**Background**

A toy brand that sells online wants a walking plush puppy with a leash handset, for children from three years up. The child holds the handset, and the dog walks ahead or stands and performs. Buyers judge it from a short video, then from how it behaves fresh out of a parcel. Returns in this trade come from toys that arrive dead, or that die when a child grabs a moving leg.

**Goals**

- Two commands from the handset: walk forward; or stand, nod, bark and wag the tail. Releasing the command stops the dog. Steering is not needed.
- Walking speed of at least 0.1 m/s on a smooth indoor floor.
- Soft to hold all over, with no hard edge or moving linkage within a finger's reach.
- A leg held, a head forced down or a tail bent must do no lasting harm. Nor must a hard pull on the leash.
- At least two hours of walking from one set of cells.

**Constraints**

- 100,000 a year.
- The dog fits within 250 mm long, 130 mm wide and 250 mm high, in any position it takes.
- At most 500 g with cells and handset.
- 3 V supply from ordinary household cells, changed by an adult with a screwdriver; 1.5 W on average when walking on a level floor.
- Leash at least 600 mm long.
- Survives drops from 850 mm onto a hard floor.
- EN 71, EN 62115 and ASTM F963 apply.
- Dry indoor use, with dust and carpet fibre about.
- The maker is a toy manufacturer with a tool room, plastics moulding, blow moulding, die casting, printing, cutting and sewing lines, electronics assembly and packing. It has regular suppliers for metal parts, motors, electrical components, textiles and paper goods.

## Design

**What the dog has to push**

I size for the full 500 g, or 4.9 N. If the paws grip with a coefficient of 0.5, the standing legs together push with about 2.5 N. For 0.1 m/s I want a stroke of some 33 mm at two crank turns a second: two steps a turn give 2 × 33 × 2 = 132 mm/s before slip. Paws that move 16.5 mm either side of their middle then ask 2.5 N × 16.5 mm, about 40 mN·m, of the crank. That is my rated torque. The other load case is a child's hand on a leg, which no motor should try to beat.

**One motor, two acts**

Walking and performing never happen together. Two motors would be the plain answer, but one motor with its gears already takes 92 mm of a 138 mm torso, and the room above belongs to the neck and tail. So I use one motor and let its direction choose. The last gear carries two sprung ratchet dogs, alike but set back to back, on a hexagon. Forward, the left one takes the crankshaft; in reverse, the right one takes a cam for head, jaw and tail.

A 130-size motor for 3 V runs at 12,000 rpm unloaded. The train is 24:8, 30:10, 30:10 and 32:12, together 72:1, so 120 rpm at the crank means 8,640 rpm at the motor. Rated torque comes back as 40/72 = 0.56 mN·m, or about 1 mN·m with losses. From the speed drop, the motor stalls at roughly 1/(1 − 8,640/12,000) = 3.6 mN·m, so there is reserve for a start. The first stage is a crown gear, which lets the motor lie along the body. The first three stages are module 0.5 and the last is 0.75.

A held leg needs its own answer. The resettable fuse trips at 1.5 A, and I expect even fresh cells to give a little less than that into a stalled motor, so it guards against shorts only. I put a toothed slip clutch before the last stage, where it also spares the fine teeth when a child turns a leg by hand. Its spring presses with 6.2 N on five teeth with 25° flanks. The teeth alone give 6.2 N × 4.05 mm × tan(25° + 11°) × 32/12, about 49 mN·m at the crank for a friction of 0.2. The pinion's sliding under load adds to this. I estimate 70 to 110 mN·m in all, and that range has to be proved. At 110 the last gear's teeth carry 110/12 = 9 N, or about 11 MPa on a 3.6 mm face with a form factor of 0.3.

**Four legs from one shaft**

Knees would add joints under the plush for little to see, so the legs are rigid. Each foreleg hangs on a crank pin of 3 mm throw, 13 mm below the shoulder, and a slot in it slides on the shoulder post. It swings asin(3/13) = 13° each way, and the same pin lifts the paw by 6 mm on its way forward. For the hind legs, a second crank would need more gears, led past the motor. A 90 mm link from the same pin does it instead. It works a 13 mm lever above the hip, so the hind leg swings against the foreleg of its side. The two cranks are opposed, so diagonal legs move together. A flat on each end of the 5 mm shaft prevents any other fit.

The soles are rockers about the pivots. The leg cores are ribbed ABS trays. Moulded flanks, 1.2 mm thick, keep the legs on their posts, cover crank and link, and back a leg that is pushed sideways.

**Head, jaw and tail**

The cam's 2 mm throw works a 19 mm lever, which nods the head 6° each way. I estimate 80 g of covered head some 30 mm ahead of the pivot. With its inertia that is about 30 mN·m, so the pushrod carries only 1.6 N. A child's hand brings far more. A rigid lever would pass that to the cam, so the pushrod works on a leaf moulded into the acetal neck lever. The skull lands on the torso's roof at 9°. By then the leaf, at 4.5 N/mm, has bent by 5 mm at most, and the rod sees about 23 N.

The rest follows the nod. A link from the torso turns the jaw about 7° each way. A fork 39 mm behind the neck pivot moves 4.1 mm and swings a 12 mm arm by 20°, which wags the tail. The tail's core is a free-standing coil spring, because a rigid one would pass a child's pull straight to its pivot.

**Skin that lets the legs go**

Plush sewn straight from body to leg would hold the leg back. I cut wells in the belly gusset and sew a ring-shaped tricot fold into each. The foreleg's fold holds at least 19 mm of cloth for a gap that opens to 18. The tail has a fold too, and a velour trumpet joins neck and head. Most panels are shaped over a block and trimmed to their seams; the flat gussets are die cut. Padding is bonded wadding, which sheds no loose fibre into the works. The gearbox is closed except round the pushrod. Eyes and nose have stems staked over 17 mm toothed locks that pinch the cloth. The collar's tag is moulded in TPE like the collar, since an ABS heart would be a hard edge under the fingers; its label is fabric, to bend with it.

**Cells, leash and wiring**

AAA cells would save weight, but at 0.45 A I count on about 0.5 Ah from them, little over an hour. AA cells should give about 1.2 Ah, or 2.7 hours. Two lie side by side low in the belly. The door's screw stays with the door and runs into a trapped steel nut, since plastic threads would wear with every change. Plate and door alone would put 98 × 41 mm of bare ABS in the child's hand, so a plush flap with a padded rim covers them and the power switch. It takes in the plate's edge, is sewn to the belly's cloth in front, and closes on a strip of hook tape behind.

A leash wired in for good would pass a hard pull to the board. I end it in a 3.5 mm jack plug, which lets go at about 10 N of straight pull. The three-core lead has its strain relief moulded on at the handset, where two buttons each pull one input to ground. The main board, drawn here without its components, is to hold fuse, controller, motor bridge and speaker stage. The battery plug has a different pitch from the others, so cells can't be plugged into the motor's bridge. The controller ends every run after 10 s.

**Making and closing it**

At 100,000 a year all the hard plastic pieces that I design are injection moulded; the housings have draft and mostly thin walls of 1.2 to 2 mm. Housings are ABS. Gears and links are acetal and nylon, paired at every gear mesh. Shafts are cold-headed steel, and battery contacts are stamped from spring strip. Motor, speaker, switches, jack, screws, hook tape and padding are bought.

The gearbox is loaded into its right half and closed. It goes into the right torso shell with board, neck lever, tail follower and battery bay, and the left shell closes over them. The speaker's leads are long enough to plug in with the shells open. Cranks, links, legs, flanks and skull follow. The bare skeleton is run before it is padded. The skin is sewn aside, pulled on by its open back and closed by one hand seam. The belly's flap hangs open until the battery door is shut. An adult can reach the cells; a repair inside means opening that seam.

**Against the brief**

- Size: met, at about 223 × 112 × 220 mm with the nod at its ends, against 250 × 130 × 250 mm.
- Mass: my working figure is 390 g, while a sum of the pieces comes to about 450 g. Both are under 500 g; to be weighed.
- Speed: 0.13 m/s without slip; to be tested. The hind paws have no lift of their own, so grip decides this. Slip may take just under a quarter before the speed falls below 0.1 m/s; if it takes more, the hind soles need a covering that grips only backward.
- Power: 0.45 A × 3 V = 1.35 W estimated on a level floor; to be tested. At the full 40 mN·m it is nearer 2 W.
- Two hours of walking: to be tested.
- Leash: met, at about 0.7 m for the 600 mm asked.
- Two commands, stop on release: gears and circuit provide for both; to be tested with the controller's firmware, which is still to be written.
- Held leg: to be tested. On used cells I expect the motor to stall at about 75 mN·m, perhaps before the clutch slips. Dry clutch teeth with a friction of 0.25 could need about 150 mN·m, more than fresh cells give. In both cases the 10 s limit ends the stall, but a child can press again at once. The motor's heat over repeated stalls has to be measured; if it is too much, the clutch needs a softer spring that still carries the 40 mN·m of walking.
- Forced head, bent tail, pulled leash: each has its own yielding part; to be tested. The plug sits crosswise in the right flank, so a pull from behind loads it sideways in its guide and may not free it. If it doesn't, the socket has to be turned to face the rear.
- Soft to hold all over: missed. The tag is soft, and so is the flap's rim. Over the door the flap is plush alone, with the door screw's head 0.3 mm behind it, so it has to become deeper and take wadding there too. The hard flanks lie directly under the plush and need wadding before release. There is no room for it yet: at the lowest post, the screw's head lies only about half a millimetre under the flank's surface. The trunk has to grow, and the leg wells, their folds and the tag's place have to be worked out with it; the model doesn't have this. The wadding's softness, and the bark through it, are to be tested. So are the flap's hold, the glue under its hook tape and under the tag's label, and a hard pull on the tag's loop, since a tape, a label or a soft heart that came off could choke a child.
- Cells changed with a screwdriver: met; one cross-recessed M2.5 screw holds the door.
- Drop from 850 mm, finger access, dust and carpet fibre, and the toy standards: to be tested.
- Volume: the processes suit it; the time for the hand seam is to be tested.

The crown gear is the train's most delicate mesh. I estimate a contact ratio of only 1.05 with all play taken up, so its noise and wear need an early life test.

design.py (build123d, millimetres) builds the pieces and their assembly, and ends with product, the parts list, where each made piece names the folder of its shop programs. Its other words: bodies: what moves as one, the first standing still; joins: how the copies of a body hold; joints: a tree, each at 0 in the pose drawn; holds_by: the pair that keeps a setting, or hand, or load; flexible: thin and springy; loops: pins that close a linkage; couples: gears, screws, belts and cables; followers: pushed along until they touch; springs: their two ends; cables: drawn only; order: each copy with the way it comes from, and how far; show: about six seconds of the product at work; along: threaded on before the wire is fixed; pushed: stays until it is moved on; slings: cloth or cord fast to two bodies; bends: pressed aside as the other moves; yearly: how many are made in a year; spec: the ratings, loads, sizes and flows of such a product; drives: what moves each axis; balances: it walks, flies, swims or balances. Part 1 of 3:

FILE: design.py
"""Walking plush puppy with a leash handset. The dog faces -x; its left side is -y.

One 130 motor drives a selector gear through 72:1 and a slip clutch. Turning forward, the selector's left
ratchet takes the leg crank; turning back, its right ratchet takes the cam that nods, barks and wags.
The mechanism is drawn as seen from the left: a piece's x is the dog's x, its y is up, its z points to the left.
"""

import math
from functools import cache

from build123d import *


# ---- Axes, as (x, height) ----
SHOULDER, HIP = (-15, 75), (75, 75)
TRACK = 33  # middle of a leg from the middle of the dog
THROW, LEG_LEVER, SIDE_LINK = 3, 13, 90  # swing of 13 degrees each way, lift of 6
CRANK_ANGLE = 220
NECK_AT, NOD_LEVER, NOD_ANGLE = (-13, 105), 19, 215
CAM_THROW, CAM_ANGLE, CAM_D = 2, 203, 12.4  # nods 6 degrees each way
JAW_AT, JAW_LEVER, JAW_POST = (-51, 130), 16, (-32, 109)
TAIL_BALL, TAIL_RISE, TAIL_ARM, TAIL_SHAFT = (26, 92), 10, 12, 63  # wags 20 degrees each way
TAIL_AT = (88, 0, 100)

# ---- Plush ----
# Rows: place along the loft, u0, u1, v0, v1, fullness or (at v1, at v0), widest v.
# Swells: centre, reach and height of a bulge (or, negative, a tuck), on both sides.
PLUSH, VELOUR = 1.5, 1  # the cloth is drawn at the outside of its pile, without single hairs
BELLY_Z, HEM_Z, NAPE_Z = 25, 43, 119  # rim round the belly plate; lower and upper hem of the body panels
COLLAR_AT, COLLAR_TILT = (-13, 0, 103), 12
TRUNK = [(-53, -43, 43, 29, 111, (2.2, 2.3), 71), (-6, -45, 45, 23, 111, (2.3, 2.4), 66), (30, -44, 44, 23, 111, (2.4, 2.4), 63),
         (64, -44, 44, 23, 115, (2.5, 2.4), 66), (109, -42, 42, 25, 117, (2.6, 2.4), 73)]
TRUNK_ENDS = (30, 26)
TRUNK_SWELLS = [((-17, -36, 44), (21, 14, 15), 9.5), ((-35, -30, 43), (8, 12, 12), 4),  # shoulders
                ((76, -36, 45), (23, 14, 19), 8.5), ((94, -30, 43), (8, 12, 12), 4.5),  # haunches
                ((101, -14, 103), (12, 16, 12), 2)]  # rump
BELLY = [(-46, -20, 20, 32, 73, (2, 2.2), 55), (-20, -20, 20, 30, 73, (2, 2.6), 53), (-10, -20, 20, 22, 73, (2, 3.2), 53), (0, -20, 20, 14, 73, (2, 4), 53),
         (8, -22, 22, 15, 79, (2, 3.6), 55), (15, -36, 36, 21, 91, (2, 3), 60), (22, -42, 42, 22, 95, (2, 3), 63), (38, -42, 42, 22, 95, (2, 3), 63),
         (45, -36, 36, 21, 91, (2, 3), 60), (52, -22, 22, 15, 79, (2, 3.6), 55), (70, -20, 20, 14, 73, (2, 4), 53), (81, -20, 20, 23, 73, (2, 3.2), 53),
         (103, -20, 20, 30, 73, (2, 2.4), 55)]
BELLY_ENDS = (14, 14)
NECK_X, NECK_Y, NECK_MID = 40.5, 35, 1.5  # half length, half width and middle under the collar
NECK = [(-30, -28, 28, -32, 32), (-14, -39, 39, -39, 44), *[(z, -NECK_Y, NECK_Y, NECK_MID - NECK_X, NECK_MID + NECK_X) for z in (-2, 2)],
        (8, -31, 31, -33, 35, 2.5), (16, -31, 31, -33, 35, 2.5), (34, -26, 26, -30, 28, 2.4)]  # it is drawn in behind the collar
NECK_SWELLS = [((4, -34, 3), (10, 12, 8), -2.4)]  # pressed in by the tag's loop
NECK_FOLD, NECK_FLARE = (8, 19), (0, 0, 0.03, 0.08, 0.25, 0.6, 0.9, 1, 1.06)  # its hems, and how far it has flared at even steps
TAIL_ROOT = [(-4, -20, 20, -26, 12), (8, -18, 18, -20, 16), (16, -12, 12, -12, 12), (19, -10.5, 10.5, -10.5, 10.5), (26, -9, 9, -9, 9)]
HEAD_HEM, FACE_X = 12, -45  # the head is measured from the collar's lower edge
HEAD = [(-48, -19, 19, 23, 66, (2.1, 2.7), 42), (-44, -21.5, 21.5, 21, 71, (2.1, 2.7), 43), (-41, -26, 26, 12, 86, (2.1, 2.7), 46), (-36, -33, 33, 6, 100, (2.1, 2.8), 49),
        (-26, -40, 40, 2, 110, (2.2, 3), 51), (-10, -45, 45, 0, 115, (2.2, 3.1), 52), (51, -47, 47, -1, 115, (2.2, 3.1), 48)]
OCCIPUT = 48
HEAD_SWELLS = [((-14, -40, 24), (24, 16, 16), 2.5), ((-38, -22, 70), (9, 10, 9), -1), ((34, -16, 14), (16, 22, 14), 5)]  # cheeks, eye sockets, scruff
LIP_AT, LIP_TILT, MUZZLE_END, MUZZLE_DOME = (-66, 0, 135), 8, 4, 14
MUZZLE = [(-34.5, -16, 16, -6, 24, (2.2, 3.2), 8), (-2, -19, 19, -5, 25, (2.1, 3.4), 4), (10, -19, 19, -5, 25, (2.1, 3.4), 3)]
CHIN_AT, CHIN_TILT, CHIN_END, CHIN_DOME, CHIN_SEAM = (-65, 0, 125), -14, 4, 13, -4
CHIN = [(-28, -14, 14, -7, 3, (2.6, 2.2), -1), (-4, -15, 15, -8, 3, (2.6, 2.2), -1), (8, -15, 15, -8, 3, (2.6, 2.2), -1)]
TONGUE_AT, TONGUE_TILT, TONGUE_DOMES, TONGUE_ROOT = (-15, 0, 4), 18, (10, 3), 6.5
TONGUE = [(-20, -12, 12, -5, 3, 2.4), (-4, -10.5, 10.5, -5, 2.6, 2.4), (3, -8.5, 8.5, -7, 1.2, 3), (8, -7.5, 7.5, -6, 2.4, 3), (14, -7.5, 7.5, -4, 4.3, 3), (19, -7.5, 7.5, -3, 5, 3)]
TONGUE_SWELLS = [((-6, 0, 3), (10, 2, 4), -0.3)]  # the furrow
EAR_AT, EAR_TURN, EAR_LEAN, EAR_DOMES = (-16, -49, 157), -30, 5, (3, 10)
EAR = [(0, -3, 3, -2, 3, 2.2), (10, -3.5, 3.5, -2, 7, 2.3), (20, -4, 4, -5, 12, 2.4), (32, -5, 5, -9, 15, 2.4), (51, -5, 5, -15, 14, 2.4)]
EAR_SWELLS = [((0, -4, 24), (3, 3, 11), -2.2), ((-5, -4, 41), (8, 3, 3.5), 2), ((8, -4, 32), (5, 3, 1.5), -0.8)]  # hollow, folded top, crease
FORELEG = [(-73.3, -1.5, 1.5, -3, 1), (-73.1, -5, 5, -8, 4, 2.2, -1), (-72.4, -11, 11, -18, 7, 2.4, -2), (-71, -16, 16, -28, 9, 2.4, -6), (-69, -19, 19, -35, 9.5, 2.3, -9),
           (-66.5, -20, 20, -37.5, 10, 2.3, -11), (-63, -20, 20, -37, 10.5, (2.2, 2.4), -11), (-60, -18, 18, -33, 11, (2.2, 2.3), -9), (-57, -15, 15, -25, 12, 2.2, -5), (-53, -12, 12, -14, 13, 2.1, 0),
           (-44, -11, 11, -12, 16, 2.1, 1), (-35, -10, 10, -12, 18, 2.1, 1), (-22, -9, 9, -11, 18, 2.1, 1)]
FORELEG_SWELLS = [((-36, 0, -66), (12, 2.5, 14), -0.6)]  # the stitch between the toes
HIND_LEG = [(-75.1, -1.5, 1.5, -2, 2), (-74.8, -5, 5, -6, 6), (-74, -10, 10, -12, 9, 2.4, 0), (-72.5, -13, 13, -19, 10, 2.5, -2), (-69.5, -14.5, 14.5, -26, 10, 2.4, -4),
            (-65, -15, 15, -28, 10.5, (2.3, 2.4), -6), (-59, -14, 14, -22, 11, 2.2, -4),
            (-54, -12, 12, -15, 12, 2.1, -1), (-44, -11, 11, -14, 13, 2.1, 0), (-35, -10, 10, -14, 13, 2.1, 0), (-22, -9, 9, -13, 12, 2.1, 0)]
HIND_LEG_SWELLS = [((-27, 0, -66), (10, 2.5, 12), -0.5), ((-3, -12, -54), (12, 6, 1.8), -1), ((-3, -11, -45), (12, 6, 1.8), -1)]  # toes, wrinkles
SLEEVE_TOP, SPLAY = -26, 4
# Folds of thin tricot hold the slack of the moving seams: half length and half width of the outer and of the inner hem, how far the inner one lies off centre, and depth
TRICOT, FOLD_CREST = 0.8, 2
FORE_FOLD, HIND_FOLD, TAIL_FOLD = ((24.5, 13.6), (15, 10), (-5.8, -0.8), 9), ((25, 13.6), (13.8, 10), (7.2, -0.7), 9), ((13.5, 13.5), (10.7, 10.7), (0, 0), 6)
FORE_WELL, HIND_WELL, WELL_Y = -11.3, 74.5, 34.3  # where the legs pass the gusset
THROAT_TOP = 42  # upper hem of the cloth that closes the face round the chin
TAIL = [(10, -16, 16, -17, 16), (19, -15, 15, -15, 15), (26, -15, 15, -14, 16), (36, -15, 15, -14, 17), (48, -16, 16, -15, 18), (77, -16, 16, -19, 16)]
TAIL_SWELLS = [((-18, 0, 61), (14, 13, 11), 2)]  # the tip curls forward
TAIL_HEM, TAIL_DOME, TAIL_SEAM = 16, 17, 18.5

# ---- Face, collar and tag ----
EYE_AIM, EYE_TURN = (-64, -21, 164), 24
EYE_R, EYE_H, LID_T, LID_EDGE = 9, 6, 0.9, 1.5
LID_PEG_X, LID_PEG_D, LID_HEAD, LID_SEAT = 4.2, 2.4, (3.6, 0.9), 1.2
STEM_D, STEM_L, STEM_HOLE, STAKE_D = 4, 7, 4.2, 6
LOCK_D, LOCK_T, LOCK_HUB, LOCK_TEETH, LOCK_TOOTH = 17, 1.6, (7.4, 2.5), 12, 0.4
LOCK_Z, SQUEEZE, EYE_SINK, NOSE_SINK = 0.9, 0.3, 1, 3  # the cloth is pinched to LOCK_Z, on a flat that lies so deep in the face
NOSE_AIM, NOSE_RISE, NOSE_DOME = (-97.2, 0, 152.5), 22, 13
NOSE = [(-5, -11, 11, -8, 11, (2.8, 1.7), 4), (13, -11, 11, -8, 11, (2.8, 1.7), 4)]
NOSE_SWELLS = [((2, -4.5, 12), (2.2, 2.2, 4), -1.8), ((-3, 0, 10), (4, 1, 5), -0.4)]  # nostrils, cleft
COLLAR_W, COLLAR_T, COLLAR_BEAD, STRAP_END = 10, 1.8, 0.6, 23
TAG_AT, TAG_TURN, TAG_SKEW, TAG_LEAN = (-8, -35.6, 109.3), 3, -8, 13
TAG_W, TAG_H, TAG_T, TAG_RIM, TAG_RECESS, LABEL_T = 35, 33, 4, 2.2, 1.3, 0.5
LOOP_W, LOOP_AT = 5, (0, 5.4, -2.5)  # the middle of the collar, from the top of the heart's back
LOOP = [(-5, 0), (-3.4, 0), (-2.6, -6.9), (13.6, -3.2), (13.6, 1.8), (-5, 1.8)]
LOOP_EYE = [(-1.2, -0.4), (-0.6, -5.1), (11.7, -2.3), (11.4, 0)]

# ---- Mouldings ----
WALL, DRAFT, SHUT_OFF, PLAY, LEAD = 1.6, 2, 3, 0.25, 0.4  # walls with windows lean by SHUT_OFF; LEAD is the chamfer of every lead-in
SCREW_D, PILOT_D, CLEAR_D, COARSE_D, HEAD_ROOM = 2.6, 2.1, 2.9, 3.1, 5.6  # tapping screws for plastics
BOSS_D, PILLAR_D, SPIGOT, SCREW_SEAT, PILOT_END = 5.6, 8.4, 1.5, 3.5, 6.5

# ---- Gear train ----
MODULE, LAST_MODULE, SHIFT, BACKLASH = 0.5, 0.75, 0.4, 0.05  # the last stage keeps a contact ratio of 1.2 with all its bearings' play taken up
PINION_Z, CROWN_Z, CROWN_PINION_Z, MIDDLE_Z, MIDDLE_PINION_Z, CLUTCH_Z, CLUTCH_PINION_Z, SELECTOR_Z = 8, 24, 10, 30, 10, 30, 12, 32
SHAFT_D, SHAFT_L, SHAFT_GRIP, SHAFT_RUN, SHAFT_END = 2, 26, 1.95, 2.1, 16
THRUST_Z, HUB_END, HUB_D = 11.6, -1.5, 4.2  # the gears' hubs end here, between the bosses of the two gearbox halves
PINION_L, CROWN_R, CROWN_BACK = 5, (5.9, 7), 4.3
CROWN_TIP, CROWN_ROOT = (0.13, 1.8), (0.56, 2.9)  # a crown tooth's half width, and how far that lies from the motor's axis
FIRST_MESH, SECOND_MESH, SELECTOR_W, SELECTOR_WEB = (8.8, 11.2), (5.2, 8.2), 3.6, 2  # levels of the spur stages
CLUTCH_FLANGE, CLUTCH_R, CLUTCH_TOOTH, CLUTCH_TEETH, CLUTCH_FLANK = 3.2, (3.2, 5.3), 0.6, 5, 25
CLUTCH_SHAFT_D, CLUTCH_SPRING_L, CLUTCH_COLLAR = 2.6, 7, (6.4, 2)
AXLE_D, AXLE_FLAT, AXLE_GRIP, CRANKSHAFT_L = 5, 0.5, 0.08, 46
HEX, RATCHET_R, RATCHET_FACE, RATCHET_T, RAMP_L, RAMP_H, RAMPS = 8, 8, 11, 2.2, 3.6, 1.6, 8
MOTOR_D, MOTOR_FLATS, MOTOR_L, MOTOR_CAP, MOTOR_SHAFT, MOTOR_BOSS, MOTOR_TAB = 20.1, 15.1, 25, 5, 9, 6.1, 6.6  # FA-130
MOTOR_REAR = (10, 2.3)  # FA-130: the boss on its end cap
GEARBOX_HALF, GEARBOX_R = 18, 14.6
GEARBOX_SCREWS, GEARBOX_PEG = [((-34.3, 62), 0), ((14, 81.3), -90), ((50, 78.4), -90)], (28, 69)

# ---- Torso and links ----
TORSO_HALF, TORSO_EDGE, TORSO_FLOOR, TORSO_BACK, TORSO_RUMP, TORSO_NECK = 22, 3, 43, 104.5, 110, 120.3
TORSO = [(-41, TORSO_FLOOR), (97, TORSO_FLOOR), (97, TORSO_RUMP), (74, TORSO_RUMP), (50, TORSO_BACK), (21, TORSO_BACK), (10, TORSO_NECK), (-41, TORSO_NECK)]
TORSO_SCREWS = [(-33, 52), (-2, 87), (87, 53), (86, 88)]
JOURNAL_D, BUSH_D, POST_D, PIN_D, WEB_D = 9, 12.4, 6, 4, 13
CRANK_HUB_D, CRANK_PIN_D = JOURNAL_D - 0.15, POST_D - 0.2  # the nylon crank grows as it is pressed on, and again in damp air
LINK_T, PAD_Z, LINK_Z, LEG_Z, POST_Z = 2.4, 23.7, 24.4, 27, 30.6  # levels outward from the middle
CORE_T, CORE_RIM, CORE_Z, CORE_HUB, FOOT_Z, ANKLE = 2, 1.8, 36.5, 12.6, 40, -56
# A leg's core: its outline from the toe over the shank to the heel; then the sole, a rocker about the pin that carries the leg: radius, and angles of toe and heel
FORELEG_CORE, FORE_SOLE = [(-21, -62), (-6, -57), (-6, -22), (-4, -12), (4, -12), (8, -22), (8, -57)], (58.9, (-21, 4.5))
HIND_CORE, HIND_SOLE = [(-16, -63), (-7, -57), (-7, -12), (-5, 0), (5, 0), (7, -12), (7, -57)], (73.5, (-12, 5))
POSTS, POST_TOP, POST_PILOT, RAIL_DROP = (SHOULDER, HIP, (32, 54)), 37.7, 7.5, 18.5
FLANK_T, FLANK_EDGE, FLANK_BOSS = 1.2, 46, 9.4
LEVER_HALF, LEVER_T, STALK, ELBOW, BALL_D = 13.4, 3, (25, 37), (12, -3), 4
LEAF_ROOT, LEAF_T, LEAF_W = (11, -8), 2.1, 14
FORK, FORK_T = [(-3, 4.3), (0, 4.3), (5, 3.5)], 4  # a tine's back, from the tail's ball, and its depth
JAW_WEB, JAW_HUB, JAW_SHELF, JAW_DROP = 3, 6, (26, 2.2, 11), 2.5
TAIL_BEARINGS, TAIL_SPRING_D, TAIL_WIRE, TAIL_SPRING_L, TAIL_SEAT = (10, 52), 5.5, 0.8, 58, 2
TAIL_SPIGOT, TAIL_CAP = (4.2, 9), (8, 3)
SKULL_AT, SKULL_R, SKULL_T, THROAT, SNOUT, SNOUT_HALF = (-21, 169), 35, 1.3, (-58, 12, 123, 145), (-85, -40, 140, 154), 8.5
SKULL_SCREWS = [(-77, 147), (-5, 189)]

# ---- Electrics ----
CELL_D, CELL_L, CELL_Y, CELL_Z = 14.3, 50.3, 7.35, 33  # IEC LR6
BAY_X, BAY_L, BAY_W, BAY_TOP = 35, 56, 30, 45.6
BAY_SCREWS, DOOR_SCREW, SWITCH_AT = [(1, 11), (69, -11)], (-1, 0), (70, 3)
PLATE_L, PLATE_W, TAB_W, TAB_L, RETAINER = 98, 41, 7, 2, (6, 0.5)
FLAP_LOW, FLAP_LEAN, FLAP_ROOM, HOOK_X, HOOK_TAPE = -7.1, 2.5, (85, 35), 45.4, (4.5, 14, 0.8)  # the flap leans inward, clear of the paws
NUT_AF, NUT_T, NUT_SEAT = 5, 2, 0.4  # ISO 4032 M2.5
CONTACT_T, CONTACT_W, CONTACT_TAB, CONTACT_SLOT, CONTACT_X, SOLDER_LUG = 0.3, 6, 4, 0.7, 27.8, 5
CONTACT_R, CONTACT_ROOT, CONTACT_ARM, CONTACT_LIP, CONTACT_BENDS, CONTACT_EAR = 1.2, 3, 8.8, 3.5, (15, -45), 2.4
BOARD_AT, BOARD, BOARD_T, BOARD_Z, BOARD_HOLES = (68, 71), (46, 26), 1.6, 13.9, [(-18.5, -8.5), (18.5, 8.5)]
BOARD_CORNER, PLUG_PITCH, BATTERY_PITCH = 3, 2, 2.5  # plugs: JST PH; the battery's is a JST XH, which fits no other socket
PLUGS = {"battery": (6, -8.4, BATTERY_PITCH), "motor": (18.5, -4, PLUG_PITCH), "speaker": (10, 9.5, PLUG_PITCH), "leash": (0, 9.5, PLUG_PITCH)}
SPEAKER_AT, SPEAKER_Z = (52, 67), 19.4
CORD_AT, CORD_D, RELIEF_D, RELIEF_L, RELIEF_NECK, RELIEF_FLANGE = (46, 93), 3, 6, 7.4, 2.2, (9, 3)
JACK_BODY, JACK_OFF, JACK_NECK, JACK_NUT, JACK_TAGS = (9, 10.5, 10), -0.75, (6, 4.5), (8, 1.8), [(-2.8, 3.6), (2.8, 3.6), (0, -5.4)]  # panel socket
PLUG_PIN, PLUG_GRIP, PLUG_WAY = (3.5, 14), (7, 22), 8.4  # 3.5 mm three-pole jack plug, IEC 60603-11

# ---- Handset: a ring, and a bow that holds the two buttons ----
RING_R, RING_W, HANDLE_LOW, RING_HALF = 30.5, 13.6, 9.5, 8
HANDLE_AT = (28, 116, HANDLE_LOW)
KNOT_Y, KNOT_R, KNOT_H, KNOT_LOW = -30, 22, 12, 9
BOW = [((-26, -30), 80, (21, 11), (8, 17)), ((-9, -2), 112, (17, 8), (7, 14))]  # loop and ribbon end: place, direction, half sizes, depth and height
HANDLE_SCREWS = [(0, RING_R), (-11, -42), (11, -42)]
KEYS_Y, KEY_X, KEY_D, KEYS_BOARD, KEYS_Z, KEYS_HOLES = -26, 7, 10, (26, 22), -0.4, [(-6, 7.5), (6, 7.5)]
KEYS_PLUG = -5.4
TACT_TRAVEL, KEY_LIFT = 0.25, 0.5

# ---- Catalogue sizes of the slide switch, the loudspeaker and the tactile switches ----
SLIDE_SWITCH_L = 12.7  # body length along the travel
SLIDE_SWITCH_W = 6.9  # body width
SLIDE_SWITCH_H = 8  # body height, along the lever
SLIDE_SWITCH_TURN = 0  # 0: lever up from the board, 90: lever level with the board
SLIDE_SWITCH_MID = 4.0  # height of the body's middle above the board
SLIDE_SWITCH_LEVER = 4  # how far the lever stands out
SLIDE_SWITCH_LEVER_X = 4  # lever size along the travel
SLIDE_SWITCH_LEVER_Y = 3  # lever size across
SLIDE_SWITCH_TRAVEL = 4  # travel from one position to the next
SLIDE_SWITCH_WAYS = 2  # positions
SLIDE_SWITCH_PINS = [[-4.7, 0], [0, 0], [4.7, 0]]  # pins' places on the board, x and y
SLIDE_SWITCH_PEGS = []  # x of the frame's solder legs, if it has them
SLIDE_SWITCH_PIN = 1.2  # pin width
SPEAKER_D = 28  # outside diameter
SPEAKER_H = 5  # depth over all
SPEAKER_RIM = 2  # width of the gasket on the rim
SPEAKER_RIM_H = 0.6  # gasket thickness
SPEAKER_TRAY = 2.6  # basket depth, rim to floor
SPEAKER_FLOOR = 22  # diameter of the basket's floor
SPEAKER_CUP = 13.5  # magnet cup diameter
SPEAKER_VENT = 2.2  # vents in the floor
TACT_SWITCH_W = 6  # body, both ways
TACT_SWITCH_H = 5  # height of the button's top over the board
TACT_SWITCH_HB = 3.5  # height of the body over the board
TACT_SWITCH_BUTTON = 3.5  # button diameter
TACT_SWITCH_RIM = 5  # height of the button's round part; below H if a square head for a cap stands on it
TACT_SWITCH_SQ = 0.0  # side of the square head, 0 if none
TACT_SWITCH_PX = 8  # terminals apart along x, middle of hole or pad
TACT_SWITCH_PY = 4.5  # terminals apart along y
TACT_SWITCH_LEG = 0.7  # terminal width
TACT_SWITCH_PIN = 0  # terminal length below the board's top, 0 for surface mount
TACT_SWITCH_SPAN = 9  # width over the terminals
SWITCH_PITCH, SWITCH_PIN_L = SLIDE_SWITCH_PINS[-1][0], 3.2


# ---- Places that follow from the sizes ----
def polar(centre, radius, angle):
    return centre[0] + radius * math.cos(math.radians(angle)), centre[1] + radius * math.sin(math.radians(angle))


def heading(a, b):
    return math.degrees(math.atan2(b[1] - a[1], b[0] - a[0]))


def hind_pin(pin):
    """Where the side link, hung on this crank pin, meets the hind leg's lever."""
    d = math.dist(pin, HIP)
    return polar(pin, SIDE_LINK, heading(pin, HIP) + math.degrees(math.acos((d * d + SIDE_LINK ** 2 - LEG_LEVER ** 2) / (2 * d * SIDE_LINK))))


def crank_pin(side):
    return polar(CRANK, side * THROW, CRANK_ANGLE)


def strung(a, b, z):
    """A link from pin a to pin b."""
    return SIDE * Pos(*a, z) * Rot(Z=heading(a, b))


def foreleg(side):
    return strung(crank_pin(side), SHOULDER, 0) * Rot(Z=-90) * Pos(Y=LEG_LEVER)


def hind_leg(side):
    return strung(HIP, hind_pin(crank_pin(side)), 0) * Rot(Z=-HIND_LEVER)


def meshed(angle, teeth, other_teeth):
    """The angle at which a gear on the next shaft meshes with this one."""
    return 180 + (180 - teeth * angle % 360) / other_teeth


def next_shaft(at, teeth, module=MODULE):
    return at[0] + module * teeth / 2, at[1]


REGISTERS = (GEARBOX_SCREWS[1][0], TORSO_SCREWS[1], SKULL_SCREWS[0], HANDLE_SCREWS[1])  # one boss locates each pair of halves; the others only clock it
CRANK = (SHOULDER[0], SHOULDER[1] - LEG_LEVER)
HIND_LEVER = heading(HIP, hind_pin(CRANK))
CLUTCH_AT = next_shaft(CRANK, SELECTOR_Z + CLUTCH_PINION_Z, LAST_MODULE)
MIDDLE_AT = next_shaft(CLUTCH_AT, CLUTCH_Z + MIDDLE_PINION_Z)
CROWN_AT = next_shaft(MIDDLE_AT, MIDDLE_Z + CROWN_PINION_Z)
MOTOR_X = CROWN_AT[0] + CROWN_R[0] - 1 + MOTOR_SHAFT
CAM_AT, NOD_PIN, JAW_PIN = polar(CRANK, CAM_THROW, CAM_ANGLE), polar(NECK_AT, NOD_LEVER, NOD_ANGLE), polar(JAW_AT, JAW_LEVER, 0)
GEARBOX_IN, TORSO_IN = GEARBOX_HALF - WALL, TORSO_HALF - WALL
DOG_Z, CLUTCH_END = RATCHET_FACE - RAMP_H - RATCHET_T, -SELECTOR_W / 2 - 0.4
COLLAR_Z, JOURNAL_END = CLUTCH_END - CLUTCH_SPRING_L, GEARBOX_IN + 0.1
SIDE = Location(Plane.XZ)
COLLAR_PLACE = Pos(COLLAR_AT) * Rot(Y=-COLLAR_TILT)
LIP_PLACE = Pos(LIP_AT) * Rot(Y=LIP_TILT)
CHIN_PLACE = Pos(CHIN_AT) * Rot(Y=CHIN_TILT)
FACE_PLACE = COLLAR_PLACE * Location(Plane((FACE_X, 0, 0), x_dir=(0, -1, 0), z_dir=(-1, 0, 0)))
TAIL_PLACE = Pos(TAIL_BALL[0], 0, TAIL_BALL[1]) * Rot(Y=-TAIL_RISE)
LOW, HIGH = (Align.CENTER, Align.CENTER, Align.MIN), (Align.CENTER, Align.CENTER, Align.MAX)
CUT = Mode.SUBTRACT
SIDES = (1, -1)  # left, right


# ---- Lofts ----
def rounded(row, depth):
    """Rows that close an end with a dome."""
    s, u0, u1, v0, v1, top, bottom, mid = row
    u = (u0 + u1) / 2
    return [(s + depth * (1 - math.sqrt(1 - f * f)), u + (u0 - u) * f, u + (u1 - u) * f, mid + (v0 - mid) * f, mid + (v1 - mid) * f, 2 + (top - 2) * f, 2 + (bottom - 2) * f, mid)
            for f in (0.12, 0.25, 0.4, 0.55, 0.7, 0.8, 0.9, 0.96, 0.99, 1)]


def even(rows, count=36):
    """Rows at even steps, on curves that pass through the given ones and never overshoot them."""
    steps = [math.hypot(b[0] - a[0], max(abs(v - u) for u, v in zip(a[1:5], b[1:5]))) for a, b in zip(rows, rows[1:])]
    rates = [[(v - u) / h for u, v in zip(a, b)] for a, b, h in zip(rows, rows[1:], steps)]
    slopes = [rates[0], *([2 * p * q / (p + q) if p * q > 0 else 0 for p, q in zip(a, b)] for a, b in zip(rates, rates[1:])), rates[-1]]
    out = []
    for i in range(count):
        s, k = i * sum(steps) / (count - 1), 0
        while k < len(steps) - 1 and s > steps[k]:
            s, k = s - steps[k], k + 1
        t, h = s / steps[k], steps[k]
        out.append([(1 + 2 * t) * (1 - t) ** 2 * a + t * (1 - t) ** 2 * h * p + t * t * (3 - 2 * t) * b + t * t * (t - 1) * h * q
                    for a, b, p, q in zip(rows[k], rows[k + 1], slopes[k], slopes[k + 1])])
    return out


def section(row, count=32):
    """Points round one row, a superellipse."""
    s, u0, u1, v0, v1, top, bottom, mid = row
    points = []
    for k in range(count):
        c, r = math.cos(math.tau * k / count), math.sin(math.tau * k / count)
        n, high = (top, v1 - mid) if r > 0 else (bottom, mid - v0)
        full = (abs(c) ** n + abs(r) ** n) ** (-1 / n)
        points.append(Vector(s, (u0 + u1) / 2 + (u1 - u0) / 2 * full * c, mid + high * full * r))
    return points


def pushed(rings, height):
    """The rings with each point moved outward by height(point)."""
    out = []
    for i, ring in enumerate(rings):
        behind, ahead = rings[max(i - 1, 0)], rings[min(i + 1, len(rings) - 1)]
        out.append([p + (ring[(k + 1) % len(ring)] - ring[k - 1]).cross(ahead[k] - behind[k]).normalized() * height(p) for k, p in enumerate(ring)])
    return out


def lofted(rings, wall, placed):
    """A smooth solid through rings that follow each other along x, with flat ends."""
    rings = pushed(rings, lambda p: -wall)
    for i in (0, -1):
        level = sum(p.X for p in rings[i]) / len(rings[i])
        rings[i] = [Vector(level, p.Y, p.Z) for p in rings[i]]
    return Solid.make_loft([Wire([Edge.make_spline([placed(p) for p in ring], periodic=True, parameters=list(range(len(ring) + 1)))]) for ring in rings])


def body(rows, wall=0, start=0, end=0, swells=(), upright=False):
    """A smooth solid through rows along x (u is y, v is z) or upright along z (v is x), closed by domes of depth start and end; wall moves its skin inward."""
    def placed(p):
        return (p.Z, p.Y, p.X) if upright else tuple(p)

    def swell(p):
        x, y, z = placed(p)
        return sum(high * math.exp(-((x - cx) / rx) ** 2 - ((y - side * cy) / ry) ** 2 - ((z - cz) / rz) ** 2) for (cx, cy, cz), (rx, ry, rz), high in swells for side in (1, -1))

    rows = [(*r[:5], *(n if isinstance(n := r[5] if len(r) > 5 else 2, tuple) else (n, n)), r[6] if len(r) > 6 else (r[3] + r[4]) / 2) for r in rows]
    rows = (rounded(rows[0], start) if start else rows[:1]) + rows[1:-1] + (rounded(rows[-1], -end)[::-1] if end else rows[-1:])
    return lofted(pushed([section(row) for row in even(rows)], swell), wall, placed)


def between(x=(-300, 300), y=(-300, 300), z=(-300, 300)):
    """The room between pairs of planes."""
    return Solid.make_box(x[1] - x[0], y[1] - y[0], z[1] - z[0], Plane((x[0], y[0], z[0])))


def mirrored(part, about=Plane.XY):
    """The piece for the other side."""
    with BuildPart() as other:
        add(part.mirror(about))
    return other.part


# ---- Plush: each panel is the skin of a shape, trimmed to its hems ----
@cache
def trunk(wall=0):
    return body(TRUNK, wall, *TRUNK_ENDS, TRUNK_SWELLS)


@cache
def body_shape(wall=0):
    return trunk(wall) + COLLAR_PLACE * body(NECK, wall, swells=NECK_SWELLS, upright=True) + Pos(TAIL_AT) * body(TAIL_ROOT, wall, upright=True)


@cache
def belly_shape(wall=0):
    return Pos(-BAY_X, 0, -BELLY_Z) * body(BELLY, wall, *BELLY_ENDS)


def girth(shape, z, count):
    """How far the shape reaches from the z axis at this level, at even steps from +y over +x."""
    outline = (shape & between(z=(z, 300))).faces().filter_by(Plane.XY).sort_by(Axis.Z)[0].outer_wire()
    points = [Vector(p.Y, p.X) for p in outline.positions([k / 720 for k in range(720)])]
    return [max(points, key=lambda p: p.normalized().dot(Vector(polar((0, 0), 1, 360 * k / count)))).length for k in range(count)]


@cache
def neck_fold_shape(wall=0):
    """A trumpet that lies on the neck at its lower hem, and on the inside of the head at its upper one."""
    (low, high), count = NECK_FOLD, 40
    neck, head = girth(COLLAR_PLACE.inverse() * body_shape(), low, count), girth(head_shape(PLUSH), high, count)
    step = (high - low) / (len(NECK_FLARE) - 3)
    rings = [[Vector(low + (i - 1) * step, *polar((0, 0), (1 - flare) * (a + VELOUR - 0.2) + flare * (b + 0.3), 360 * k / count)) for k, (a, b) in enumerate(zip(neck, head))]
             for i, flare in enumerate(NECK_FLARE)]
    return lofted(rings, wall, lambda p: (p.Z, p.Y, p.X))


def pinched(place, wall):
    """The dimple that a stem lock draws into the cloth."""
    return place * Pos(Z=SQUEEZE - wall) * Solid.make_cone(LOCK_D / 2 + 0.5, LOCK_D / 2 + 10, 3.5 + wall)


@cache
def bare_head(wall=0):
    return body(HEAD, wall, end=OCCIPUT, swells=HEAD_SWELLS)


@cache
def head_shape(wall=0):
    return bare_head(wall) - [pinched(place, wall) for place in both_eyes()]


@cache
def bare_muzzle(wall=0):
    return body(MUZZLE, wall, MUZZLE_DOME)


@cache
def muzzle_shape(wall=0):
    return bare_muzzle(wall) - pinched(nose_seat(), wall)


@cache
def chin_shape(wall=0):
    return body(CHIN, wall, CHIN_DOME)


@cache
def tongue_shape(wall=0):
    return body(TONGUE, wall, *TONGUE_DOMES, TONGUE_SWELLS)


@cache
def ear_shape(wall=0):
    return body(EAR, wall, *EAR_DOMES, EAR_SWELLS, upright=True)


@cache
def ear_back_shape(wall=0):
    return body(EAR, wall, *EAR_DOMES, upright=True)


@cache
def foreleg_shape(wall=0):
    return body(FORELEG, wall, swells=FORELEG_SWELLS, upright=True)


@cache
def hind_leg_shape(wall=0):
    return body(HIND_LEG, wall, swells=HIND_LEG_SWELLS, upright=True)


@cache
def tail_shape(wall=0):
    return body(TAIL, wall, end=TAIL_DOME, swells=TAIL_SWELLS, upright=True)


def seat(shape, place, aim, way):
    """The plane, in the shape's own frame, where a stem aimed along way enters it; its x points up."""
    hits = (place * shape).faces().sort_by(SortBy.AREA)[-1].find_intersection_points(Axis(Vector(aim) + way * 20, -way))
    point = min((hit[0] for hit in hits), key=lambda p: (p - Vector(aim)).length)
    return place.inverse() * Location(Plane(point, x_dir=Vector(0, 0, 1) - way * way.Z, z_dir=way))


@cache
def eye_seat():
    return seat(bare_head(), COLLAR_PLACE, EYE_AIM, Vector(polar((0, 0), 1, 180 + EYE_TURN))) * Pos(Z=-EYE_SINK)


@cache
def nose_seat():
    x, z = polar((0, 0), 1, 180 - NOSE_RISE)
    return seat(bare_muzzle(), LIP_PLACE, NOSE_AIM, Vector(x, 0, z)) * Pos(Z=-NOSE_SINK)


def both_eyes():
    left = Plane(eye_seat())
    flip = lambda v: (v.X, -v.Y, v.Z)
    return Location(left), Location(Plane(flip(left.origin), x_dir=flip(left.x_dir), z_dir=flip(left.z_dir)))


LEFT = (-300, 0)


@cache
def panel(shape, thickness, hole=None, **hems):
    with BuildPart() as cloth:
        add(shape())
        add(between(**hems), mode=Mode.INTERSECT)
        add(shape(thickness), mode=CUT)
        if hole:
            with Locations(hole()):
                Cylinder(STEM_HOLE / 2, 4 * thickness, mode=CUT)
    return cloth.part


def make_body_panel_left():
    return panel(body_shape, PLUSH, y=LEFT, z=(HEM_Z, NAPE_Z))


def make_body_panel_right():
    with BuildPart() as cloth:
        add(make_body_panel_left().mirror(Plane.XZ))
        with Locations(SIDE * Pos(CORD_AT)):
            Cylinder(PLUG_WAY / 2, 60, align=HIGH, mode=CUT)  # for the leash's plug
    return cloth.part


def make_belly_panel():
    return panel(belly_shape, PLUSH, z=(0, HEM_Z - PLUSH - BELLY_Z))


def make_gusset():
    """Closes the body round the battery bay. Its wells clear the legs' whole swing, and a fold is sewn into each"""
    with BuildPart() as gusset:
        with BuildSketch():
            add(Pos(Z=-HEM_Z) * (trunk() & between(z=(HEM_Z, 300))).faces().filter_by(Plane.XY)[0])
            with Locations((BAY_X, 0)):
                RectangleRounded(BAY_L + 22, BAY_W + 5, 3, mode=CUT)
            for x, ((long, wide), *_) in ((FORE_WELL, FORE_FOLD), (HIND_WELL, HIND_FOLD)):
                for side in SIDES:
                    with Locations((x, side * WELL_Y)):
                        Ellipse(long, wide, mode=CUT)
                        with Locations((0, side * (wide + 3))):
                            Rectangle(2 * long - 3, 2 * wide, mode=CUT)
        extrude(amount=PLUSH, dir=(0, 0, 1))
    return gusset.part


def oval_cone(*levels):
    """A loft through ellipses, each as (centre, half sizes, growth, z)."""
    return Solid.make_loft([Wire.make_ellipse(a + grow, b + grow, Plane((*centre, z))) for centre, (a, b), grow, z in levels], ruled=True)


def ridge(fold, wall=0):
    """A ring-shaped ridge on z = 0, whose skin is a fold."""
    outer, inner, off, depth = fold
    crest = [v / 2 for v in off], [(a + b) / 2 for a, b in zip(outer, inner)]
    return (oval_cone(((0, 0), outer, -wall, -2), ((0, 0), outer, -wall, 0), (*crest, FOLD_CREST / 2 - wall, depth - wall))
            - oval_cone((off, inner, wall, -3), (off, inner, wall, 0), (*crest, wall - FOLD_CREST / 2, depth - wall), (*crest, wall - FOLD_CREST / 2, depth + 1)))


def fore_fold_shape(wall=0):
    return ridge(FORE_FOLD, wall)


def hind_fold_shape(wall=0):
    return ridge(HIND_FOLD, wall)


def tail_fold_shape(wall=0):
    return ridge(TAIL_FOLD, wall)


def make_foreleg_fold():
    """Between the well and the sleeve: 19 mm of cloth or more all round, for a gap that opens to 18"""
    return panel(fore_fold_shape, TRICOT, z=(0, 300))


def make_hind_leg_fold():
    return panel(hind_fold_shape, TRICOT, z=(0, 300))


def make_tail_fold():
    """Inside the tail's hem, between it and the rump: 13 mm of cloth, for a gap that opens to 9"""
    return panel(tail_fold_shape, TRICOT, z=(0, 300))


def make_neck_fold():
    """From the body's neck, behind the collar, out to the head's hem; it lifts the loose neck with it as the head nods"""
    return panel(neck_fold_shape, VELOUR, z=NECK_FOLD)


def make_throat_gusset():
    """Closes the face round the chin, which moves 1.3 mm each way here"""
    def cut_at_face(shape, place):
        return (FACE_PLACE.inverse() * place * shape & between(z=(0, 300))).faces().filter_by(Plane.XY).sort_by(Axis.Z)[0]

    with BuildPart() as throat:
        with BuildSketch():
            add(cut_at_face(bare_head(), COLLAR_PLACE))
            add(cut_at_face(bare_muzzle(), LIP_PLACE), mode=CUT)
            add(cut_at_face(chin_shape(), CHIN_PLACE), mode=CUT)
            Polygon(*rectangle(-30, 30, THROAT_TOP, 80), align=None, mode=CUT)
        extrude(amount=VELOUR, dir=(0, 0, 1))
    return throat.part


def make_head_panel_left():
    return panel(head_shape, PLUSH, eye_seat, x=(FACE_X, 300), y=LEFT, z=(HEAD_HEM, 300))


def make_head_panel_right():
    return mirrored(make_head_panel_left(), Plane.XZ)


def make_muzzle_cover():
    return panel(muzzle_shape, PLUSH, nose_seat, x=(-300, MUZZLE_END), z=(0, 300))


def make_palate_lining():
    return panel(muzzle_shape, PLUSH, x=(-300, MUZZLE_END), z=(-300, 0))


def make_jaw_lining():
    return panel(chin_shape, VELOUR, x=(-300, CHIN_END), z=(CHIN_SEAM, 300))


def make_chin_cover():
    return panel(chin_shape, VELOUR, x=(-300, CHIN_END), z=(-300, CHIN_SEAM))


def make_tongue():
    """Its root lies flat on the jaw's lining, where it is sewn"""
    return panel(tongue_shape, VELOUR, x=(-300, TONGUE_ROOT), z=(0, 300))


def make_ear_lining_left():
    return panel(ear_shape, VELOUR, y=LEFT)


def make_ear_lining_right():
    return mirrored(make_ear_lining_left(), Plane.XZ)


def make_ear_back_left():
    return mirrored(make_ear_back_right(), Plane.XZ)


def make_ear_back_right():
    return panel(ear_back_shape, VELOUR, y=LEFT)


def make_foreleg_panel_left():
    return panel(foreleg_shape, PLUSH, y=LEFT, z=(-300, SLEEVE_TOP))


def make_foreleg_panel_right():
    return mirrored(make_foreleg_panel_left(), Plane.XZ)


def make_hind_leg_panel_left():
    return panel(hind_leg_shape, PLUSH, y=LEFT, z=(-300, SLEEVE_TOP))


def make_hind_leg_panel_right():
    return mirrored(make_hind_leg_panel_left(), Plane.XZ)


def make_tail_panel_left():
    return panel(tail_shape, PLUSH, y=LEFT, z=(TAIL_HEM, 300))


def make_tail_panel_right():
    return mirrored(make_tail_panel_left(), Plane.XZ)


# ---- Features that the mouldings share ----
def peg(at, d, root, tip, mode=Mode.ADD, draft=0.5, lead=0):
    """A round post or hole along z, of diameter d at its tip, that widens toward its root; lead chamfers a post's tip or a hole's mouth."""
    length = abs(tip - root)
    radius = lambda z: d / 2 + (length - z) * math.tan(math.radians(draft))
    side = [(radius(0), 0), (d / 2, length)]
    if lead and mode == CUT:
        side[:1] = (radius(0) + lead, 0), (radius(lead), lead)
    elif lead:
        side[1:] = (radius(length - lead), length - lead), (d / 2 - lead, length)
    profile = Face(Wire.make_polygon([(r, 0, z) for r, z in ((0, 0), *side, (0, length))]))
    revolve(Pos(*at, root) * Rot(X=0 if tip > root else 180) * profile, Axis((*at, 0), (0, 0, 1)), mode=mode)


def drum(at, d, z0, z1, mode=Mode.ADD, lead=0):
    peg(at, d, z0, z1, mode, 0, lead)


def block(at, size, root, tip, mode=Mode.ADD, draft=0.5, turn=0):
    """A rib, pocket or notch along z, of this size at its root, that narrows toward its tip."""
    extrude(Pos(*at, root) * Rot(Z=turn) * Rot(X=0 if tip > root else 180) * Face.make_rect(*size), abs(tip - root), taper=draft, mode=mode)


def bar(a, b, width, mode=Mode.ADD):
    """A strip with round ends from a to b, in a sketch."""
    with Locations(Pos((Vector(a) + Vector(b)) / 2)):
        SlotCenterToCenter(math.dist(a, b), width, rotation=heading(a, b), mode=mode)


@cache
def slab(corners, radius, height, edge, inset=0):
    """A drafted prism on z = 0 with round corners and a round top edge; inset moves its skin inward."""
    with BuildPart() as prism:
        with BuildSketch() as outline:
            Polygon(*corners, align=None)
            fillet(outline.vertices(), radius)
            if inset:
                offset(amount=-inset)
        extrude(amount=height - inset, taper=SHUT_OFF)
        if edge > inset:
            fillet(prism.faces().sort_by(Axis.Z)[-1].edges(), edge - inset)
    return prism.part


def rectangle(x0, x1, y0, y1):
    return (x0, y0), (x1, y0), (x1, y1), (x0, y1)


def screw_holes(at, male, top):
    """The half with the screw's head has a counterbore and a socket; the other half's boss enters that socket."""
    if male:
        peg(at, PILOT_D - 0.1, -SPIGOT, PILOT_END, CUT, lead=LEAD)
        if top > PILOT_END:
            peg(at, PILOT_D + 1, top, PILOT_END, CUT)
    else:
        drum(at, COARSE_D, 0, top, CUT)
        drum(at, BOSS_D + (0.2 if at in REGISTERS else 0.6), 0, SPIGOT, CUT, LEAD)
        if top > SCREW_SEAT:
            peg(at, HEAD_ROOM, top, SCREW_SEAT, CUT)


# ---- Face, collar and tag ----
def eye_ball(radius):
    """A ball about the eye's centre, which lies behind the cloth."""
    return Solid.make_sphere(radius, Plane((0, 0, EYE_H - EYE_R))).rotate(Axis.Z, 180) & between(z=(0, 300))


def staked_head(at, d, end, head_d, spare):
    """What a hot punch makes of the spare length of a peg."""
    drum(at, head_d, end, end - spare * (d / head_d) ** 2)


def stem(root, staked):
    """It passes the cloth and the stem lock; then the lock is pressed down and the stem's end is staked over it"""
    end = -LOCK_Z - LOCK_HUB[1]
    peg((0, 0), STEM_D - 0.08, root, end if staked else -STEM_L, draft=0.7, lead=0 if staked else LEAD)
    if staked:
        staked_head((0, 0), STEM_D, end, STAKE_D, STEM_L + end)


def make_eye(staked=True):
    with BuildPart() as room:
        add(eye_ball(EYE_R - WALL))
        peg((LID_PEG_X, 0), LID_HEAD[0] + 1.2, EYE_H, LID_SEAT, CUT)  # the lid's peg is staked on this boss
    with BuildPart() as eye:
        add(eye_ball(EYE_R))
        add(room.part, mode=CUT)
        stem(EYE_H - 1, staked)
        drum((LID_PEG_X, 0), LID_PEG_D + 0.15, LID_SEAT, EYE_H, CUT)
    return eye.part


def make_eyelid(staked=True):
    """Its peg passes through the eye and is staked inside"""
    at, (head_d, head_h) = (LID_PEG_X, 0), LID_HEAD
    spare = head_h * (head_d / LID_PEG_D) ** 2
    with BuildPart() as lid:
        add(eye_ball(EYE_R + LID_T))
        add(eye_ball(EYE_R), mode=CUT)
        split(bisect_by=Plane((LID_EDGE, 0, 0), z_dir=(1, 0, -0.1)))
        peg(at, LID_PEG_D, EYE_H, LID_SEAT if staked else LID_SEAT - spare)
        add(Pos(Z=EYE_H - EYE_R) * Solid.make_sphere(EYE_R + LID_T).rotate(Axis.Z, 180), mode=Mode.INTERSECT)
        if staked:
            staked_head(at, LID_PEG_D, LID_SEAT, head_d, spare)
    return lid.part


def nose_shape(wall=0):
    return body(NOSE, wall, end=NOSE_DOME, swells=NOSE_SWELLS, upright=True)


def make_nose(staked=True):
    with BuildPart() as nose:
        add(nose_shape())
        add(between(z=(0, 300)), mode=Mode.INTERSECT)
        add(body(NOSE, WALL + 1, end=NOSE_DOME, upright=True), mode=CUT)
        stem(NOSE[-1][0] - 2, staked)
    return nose.part


def make_stem_lock():
    """As wide as an eye: its teeth pinch the cloth against the rim of the eye or the nose"""
    with BuildPart() as lock:
        drum((0, 0), LOCK_D, 0, -LOCK_T)
        drum((0, 0), LOCK_HUB[0], -LOCK_T, -LOCK_HUB[1])
        with PolarLocations(LOCK_D / 2 - 1.1, LOCK_TEETH):
            Cone(0.7, 0.3, LOCK_TOOTH, align=LOW)
        drum((0, 0), STEM_HOLE, 0, -LOCK_HUB[1], CUT)
    return lock.part


def collar_oval(grow, z0, z1):
    """The neck's oval, grown, with a degree of draft."""
    with BuildPart() as oval:
        for z in (z0, z1):
            with BuildSketch(Plane((NECK_MID, 0, z))):
                lean = (COLLAR_W - z) * math.tan(math.radians(1))
                Ellipse(NECK_X + grow + lean, NECK_Y + grow + lean, rotation=180)
        loft()
    return oval.part


def make_collar():
    """An open strap, moulded to the neck's curve; its ends meet at the nape, where the buckle is only a relief"""
    nape = NECK_MID + NECK_X
    with BuildPart() as collar:
        add(collar_oval(COLLAR_T, 0, COLLAR_W))
        add(collar_oval(COLLAR_T + COLLAR_BEAD, 0, WALL))
        block((nape + 1.4, -STRAP_END / 2), (2, STRAP_END), 0, COLLAR_W, draft=1)  # the strap's free end
        for y in (-4, 4):
            block((nape + 1.6, y), (3.4, 2.4), 0, COLLAR_W, draft=1)  # keepers
        add(collar_oval(0, -1, COLLAR_W + 1), mode=CUT)
        block((nape + 1, 6.6), (6, 1.4), 0, COLLAR_W, CUT, -SHUT_OFF)  # the tag is threaded on from this end
    return collar.part

def heart(inset=0):
    """Its cleft lies at the top, under the loop."""
    lobe = TAG_W * 0.27
    centre = (TAG_W / 2 - lobe, -lobe)
    with BuildSketch() as outline:
        with BuildLine():
            cleft = (0, -lobe + math.sqrt(lobe ** 2 - centre[0] ** 2))
            ThreePointArc(cleft, polar(centre, lobe, 60), polar(centre, lobe, -15))
            TangentArc(polar(centre, lobe, -15), (0, -TAG_H), tangent=polar((0, 0), 1, -105))
            mirror(about=Plane.YZ)
        make_face()
        fillet(outline.vertices().sort_by(Axis.Y)[0], TAG_RIM + 0.6)
        fillet(outline.vertices().filter_by(lambda v: abs(v.X) < 0.01 and v.Y > -lobe), 0.8)
        if inset:
            offset(amount=-inset)
    return outline.sketch


def loop_eye(side, length=LOOP_W):
    """Half of the way through the tag's loop; it widens outward."""
    return extrude(Face(Wire.make_polygon([(0, y, z) for y, z in LOOP_EYE])), length, dir=(side, 0, 0), taper=-1, mode=Mode.PRIVATE)


def make_heart_tag():
    with BuildPart() as tag:
        extrude(heart(), TAG_T)
        fillet(tag.faces().sort_by(Axis.Z)[-1].edges(), 1.2)
        with BuildSketch(Plane.YZ):  # a closed loop round the collar
            Polygon(*LOOP, align=None)
        extrude(amount=LOOP_W / 2, both=True)
        for side in (-1, 1):
            add(loop_eye(side), mode=CUT)
        extrude(Pos(Z=TAG_T) * heart(TAG_RIM), -TAG_RECESS, mode=CUT)
    return tag.part


def make_tag_label():
    with BuildPart() as label:
        extrude(heart(TAG_RIM + PLAY), LABEL_T)
    return label.part


# ---- Gear train ----
def gear(teeth, shift, module):
    """An involute outline with a tooth on +x."""
    pitch, angle = module * teeth / 2, math.radians(20)
    base, root, tip = pitch * math.cos(angle), pitch + module * (shift - 1.25), pitch + module * (shift + (0.8 if teeth <= 10 else 1.1 if shift < 0 else 1))
    involute = lambda a: math.tan(a) - a
    half = lambda r: math.degrees((module * (math.pi / 2 + 2 * shift * math.tan(angle)) - BACKLASH) / (2 * pitch) + involute(angle) - involute(math.acos(min(base / r, 1))))
    radii = (max(base, root), (max(base, root) + tip) / 2, tip)
    edges = []
    for k in range(teeth):
        point = lambda r, side, n=k: polar((0, 0), r, 360 * n / teeth + side * half(r))
        edges += [Edge.make_three_point_arc(*[point(r, side) for r in radii]) for side in (-1, 1)]
        edges += [Edge.make_line(point(tip, -1), point(tip, 1)), Edge.make_line(point(root, 1), point(root, -1, k + 1))]
        edges += [Edge.make_line(point(root, side), point(base, side)) for side in (-1, 1) if base > root]
    return Face(Wire(edges))


def teeth_between(teeth, shift, z0, z1, module=MODULE):
    extrude(Pos(Z=z0) * gear(teeth, shift, module), z1 - z0, dir=(0, 0, 1))


def make_motor_pinion():
    with BuildPart() as pinion:
        teeth_between(PINION_Z, SHIFT, 0, PINION_L)
        drum((0, 0), SHAFT_GRIP, 0, PINION_L, CUT)
    return pinion.part


def make_crown_gear():
    """Loose on its pin; the mesh pushes its end against the left boss, which sets the teeth's depth."""
    (land, tip), (foot, root) = CROWN_TIP, CROWN_ROOT
    with BuildPart() as crown:
        drum((0, 0), 2 * CROWN_R[1] + 0.2, root, CROWN_BACK)
        with BuildSketch(Plane.YZ.offset(CROWN_R[0]), mode=Mode.PRIVATE) as flank:
            Polygon((-land, tip), (land, tip), (foot, root), (-foot, root), align=None)
        for k in range(CROWN_Z):
            extrude(Rot(Z=360 * k / CROWN_Z) * Plane.YZ.offset(CROWN_R[0]).location * flank.sketch_local, CROWN_R[1] - CROWN_R[0])
        peg((0, 0), 6.2, CROWN_BACK, SECOND_MESH[1])
        teeth_between(CROWN_PINION_Z, SHIFT, SECOND_MESH[1], THRUST_Z)
        peg((0, 0), HUB_D, root, HUB_END)
        drum((0, 0), SHAFT_RUN, HUB_END, THRUST_Z, CUT, LEAD)
    return crown.part


def make_middle_gear():
    with BuildPart() as middle:
        teeth_between(MIDDLE_Z, -SHIFT, *FIRST_MESH)
        teeth_between(MIDDLE_PINION_Z, SHIFT, SECOND_MESH[0] - 0.4, FIRST_MESH[0])
        drum((0, 0), HUB_D, FIRST_MESH[1], THRUST_Z)
        peg((0, 0), HUB_D - 0.3, SECOND_MESH[0] - 0.4, HUB_END, draft=1)
        drum((0, 0), SHAFT_RUN, HUB_END, THRUST_Z, CUT)
        peg((0, 0), SHAFT_RUN + 0.1, HUB_END, SECOND_MESH[0] - 1, CUT, 1.5)  # leads the pin in; the gear bears under its teeth
    return middle.part


def detents(face, way, mode=Mode.ADD, play=0):
    """The slip clutch's teeth or notches, with flanks so flat that they ride over even when dry."""
    land = 0.3 + play
    foot = land + CLUTCH_TOOTH / math.tan(math.radians(CLUTCH_FLANK))
    outline = Face(Wire.make_polygon([(-foot, 0), (foot, 0), (land, way * CLUTCH_TOOTH), (-land, way * CLUTCH_TOOTH)]))
    for k in range(CLUTCH_TEETH):
        place = Rot(Z=360 * k / CLUTCH_TEETH) * Pos(CLUTCH_R[0] - 10 * play, 0, face) * Plane.YZ.location
        extrude(place * outline, CLUTCH_R[1] - CLUTCH_R[0] - 0.4 + 20 * play, dir=Plane(place).z_dir, mode=mode)


def make_clutch_wheel():
    with BuildPart() as wheel:
        teeth_between(CLUTCH_Z, -SHIFT, *SECOND_MESH)
        peg((0, 0), HUB_D - 0.5, SECOND_MESH[1], THRUST_Z)
        detents(SECOND_MESH[0], 1, CUT, 0.02)
        drum((0, 0), SHAFT_GRIP, 0, THRUST_Z, CUT)
    return wheel.part


def make_clutch_pinion():
    """Loose on its shaft; the spring presses it on the wheel until a leg is held."""
    with BuildPart() as pinion:
        teeth_between(CLUTCH_PINION_Z, SHIFT, CLUTCH_END, CLUTCH_FLANGE, LAST_MODULE)
        drum((0, 0), 2 * CLUTCH_R[1] + 0.8, CLUTCH_FLANGE, SECOND_MESH[0])
        detents(SECOND_MESH[0], 1)
        drum((0, 0), CLUTCH_SHAFT_D + 0.12, CLUTCH_END, SECOND_MESH[0], CUT, LEAD)
    return pinion.part


def make_clutch_collar():
    with BuildPart() as collar:
        drum((0, 0), CLUTCH_COLLAR[0], 0, -CLUTCH_COLLAR[1])
        drum((0, 0), SHAFT_GRIP, 0, -CLUTCH_COLLAR[1], CUT)
    return collar.part


def hexagon(across, root, tip, mode=Mode.ADD, draft=0.5):
    outline = Face(Wire.make_polygon([polar((0, 0), across / math.sqrt(3), 60 * k) for k in range(6)]))
    return extrude(Pos(Z=root) * Rot(X=0 if tip > root else 180) * outline, abs(tip - root), taper=draft, mode=mode)


def make_selector_gear():
    with BuildPart() as selector:
        teeth_between(SELECTOR_Z, -SHIFT, -SELECTOR_W / 2, SELECTOR_W / 2, LAST_MODULE)
        for side in (-1, 1):
            drum((0, 0), 2 * RATCHET_R + 2.5, side * SELECTOR_WEB / 2, side * SELECTOR_W / 2, CUT)
            hexagon(HEX, side * SELECTOR_WEB / 2, side * (RATCHET_FACE - 0.2))
            peg((0, 0), AXLE_D + 0.1, side * RATCHET_FACE, 0, CUT)
    return selector.part


def ramps(face):
    """Ratchet teeth on a face that looks up; their steep sides lead counter-clockwise."""
    inner = HEX / math.sqrt(3) + 0.5
    for k in range(RAMPS):
        place = Rot(Z=360 * k / RAMPS) * Pos(inner, -0.05, face) * Plane.YZ.location
        outline = Face(Wire.make_polygon([(-RAMP_L, 0), (0, 0), (0, RAMP_H), (-0.4, RAMP_H)]))
        extrude(place * outline, 1.9, dir=Plane(place).z_dir)


def make_ratchet_dog():
    """Two, back to back on the selector's hexagon: one drives forward, the other in reverse."""
    with BuildPart() as dog:
        Cylinder(RATCHET_R, RATCHET_T, align=LOW)
        ramps(RATCHET_T)
        hexagon(HEX + 0.15, 0, RATCHET_T, CUT, draft=0)
    return dog.part


def axle_socket(mouth, floor, flat):
    """A press fit on the crankshaft; flat is the side, along y, on which the shaft's flat lies."""
    d, way = AXLE_D - AXLE_GRIP, math.copysign(1, floor - mouth)
    with BuildSketch(Plane.XY.offset(mouth), mode=Mode.PRIVATE) as hole:
        Circle(d / 2)
        with Locations((0, flat * (d - AXLE_FLAT))):
            Rectangle(d, d, mode=CUT)
    extrude(hole.sketch, abs(floor - mouth), dir=(0, 0, way), mode=CUT)
    return hole.sketch


def thrust_ring():
    """The selector's end bears on this ring; the groove round it clears the mark of the selector's gate."""
    drum((0, 0), HEX + 1.6, 0, -0.5, CUT)
    drum((0, 0), AXLE_D + 1.6, -0.5, 0)


def make_walk_ratchet():
    """Pressed down to the end of the shaft's flat; its hub centres the shaft until the cranks are on."""
    depth = GEARBOX_IN - 0.2 - RATCHET_FACE
    with BuildPart() as ratchet:
        Cylinder(RATCHET_R, RATCHET_T, align=HIGH)
        peg((0, 0), CRANK_HUB_D - 0.1, -RATCHET_T, -depth, lead=LEAD)
        ramps(0)
        thrust_ring()
        axle_socket(0, -depth, -1)
    return ratchet.part


def make_bark_cam():
    depth = GEARBOX_IN - 0.2 - RATCHET_FACE
    with BuildPart() as cam:
        Cylinder(RATCHET_R + 0.4, RATCHET_T, align=HIGH)
        drum(polar((0, 0), CAM_THROW, CAM_ANGLE - CRANK_ANGLE), CAM_D, -RATCHET_T, -depth)
        ramps(0)
        thrust_ring()
        drum((0, 0), AXLE_D + 0.15, -depth, 0, CUT)
        peg(polar((0, 0), 5.4, CAM_ANGLE - CRANK_ANGLE), 2.6, -depth, -WALL, CUT)  # cores the thick side
    return cam.part


def make_gear_shaft():
    """It stands in the right gearbox half, and a gear runs on it."""
    with BuildPart() as shaft:
        Cylinder(SHAFT_D / 2, SHAFT_L)
        chamfer(shaft.edges().filter_by(GeomType.CIRCLE), 0.3)
    return shaft.part


def make_clutch_shaft():
    """Wheel and collar are pressed against its two shoulders, which so set the spring's length."""
    with BuildPart() as shaft:
        drum((0, 0), CLUTCH_SHAFT_D, COLLAR_Z, SECOND_MESH[0])
        for side in SIDES:
            drum((0, 0), SHAFT_D, 0, side * SHAFT_END, lead=0.3)
    return shaft.part


def make_crankshaft():
    """One flat at each end lets the cranks go on only opposed; a knurl holds them against a sideways knock."""
    with BuildPart() as shaft:
        for side, start in zip(SIDES, (RATCHET_FACE, JOURNAL_END)):
            drum((0, 0), AXLE_D, 0, side * CRANKSHAFT_L / 2, lead=AXLE_FLAT + 0.2)
            block((0, AXLE_D - AXLE_FLAT), (AXLE_D, AXLE_D), side * start, side * CRANKSHAFT_L, CUT, 0)
    return shaft.part


def tube(outer, wall, length):
    with BuildPart() as part:
        Cylinder(outer / 2, length, align=LOW)
        Cylinder(outer / 2 - wall, length, align=LOW, mode=CUT)
    return part.part


RATCHET_SPRING = (10.4, 0.4, DOG_Z - SELECTOR_WEB / 2)  # outside, wire, fitted length
CLUTCH_SPRING = (5.6, 0.6, CLUTCH_SPRING_L)
TAIL_SPRING = (TAIL_SPRING_D, TAIL_WIRE, TAIL_SPRING_L)


def make_ratchet_spring():
    return tube(*RATCHET_SPRING)
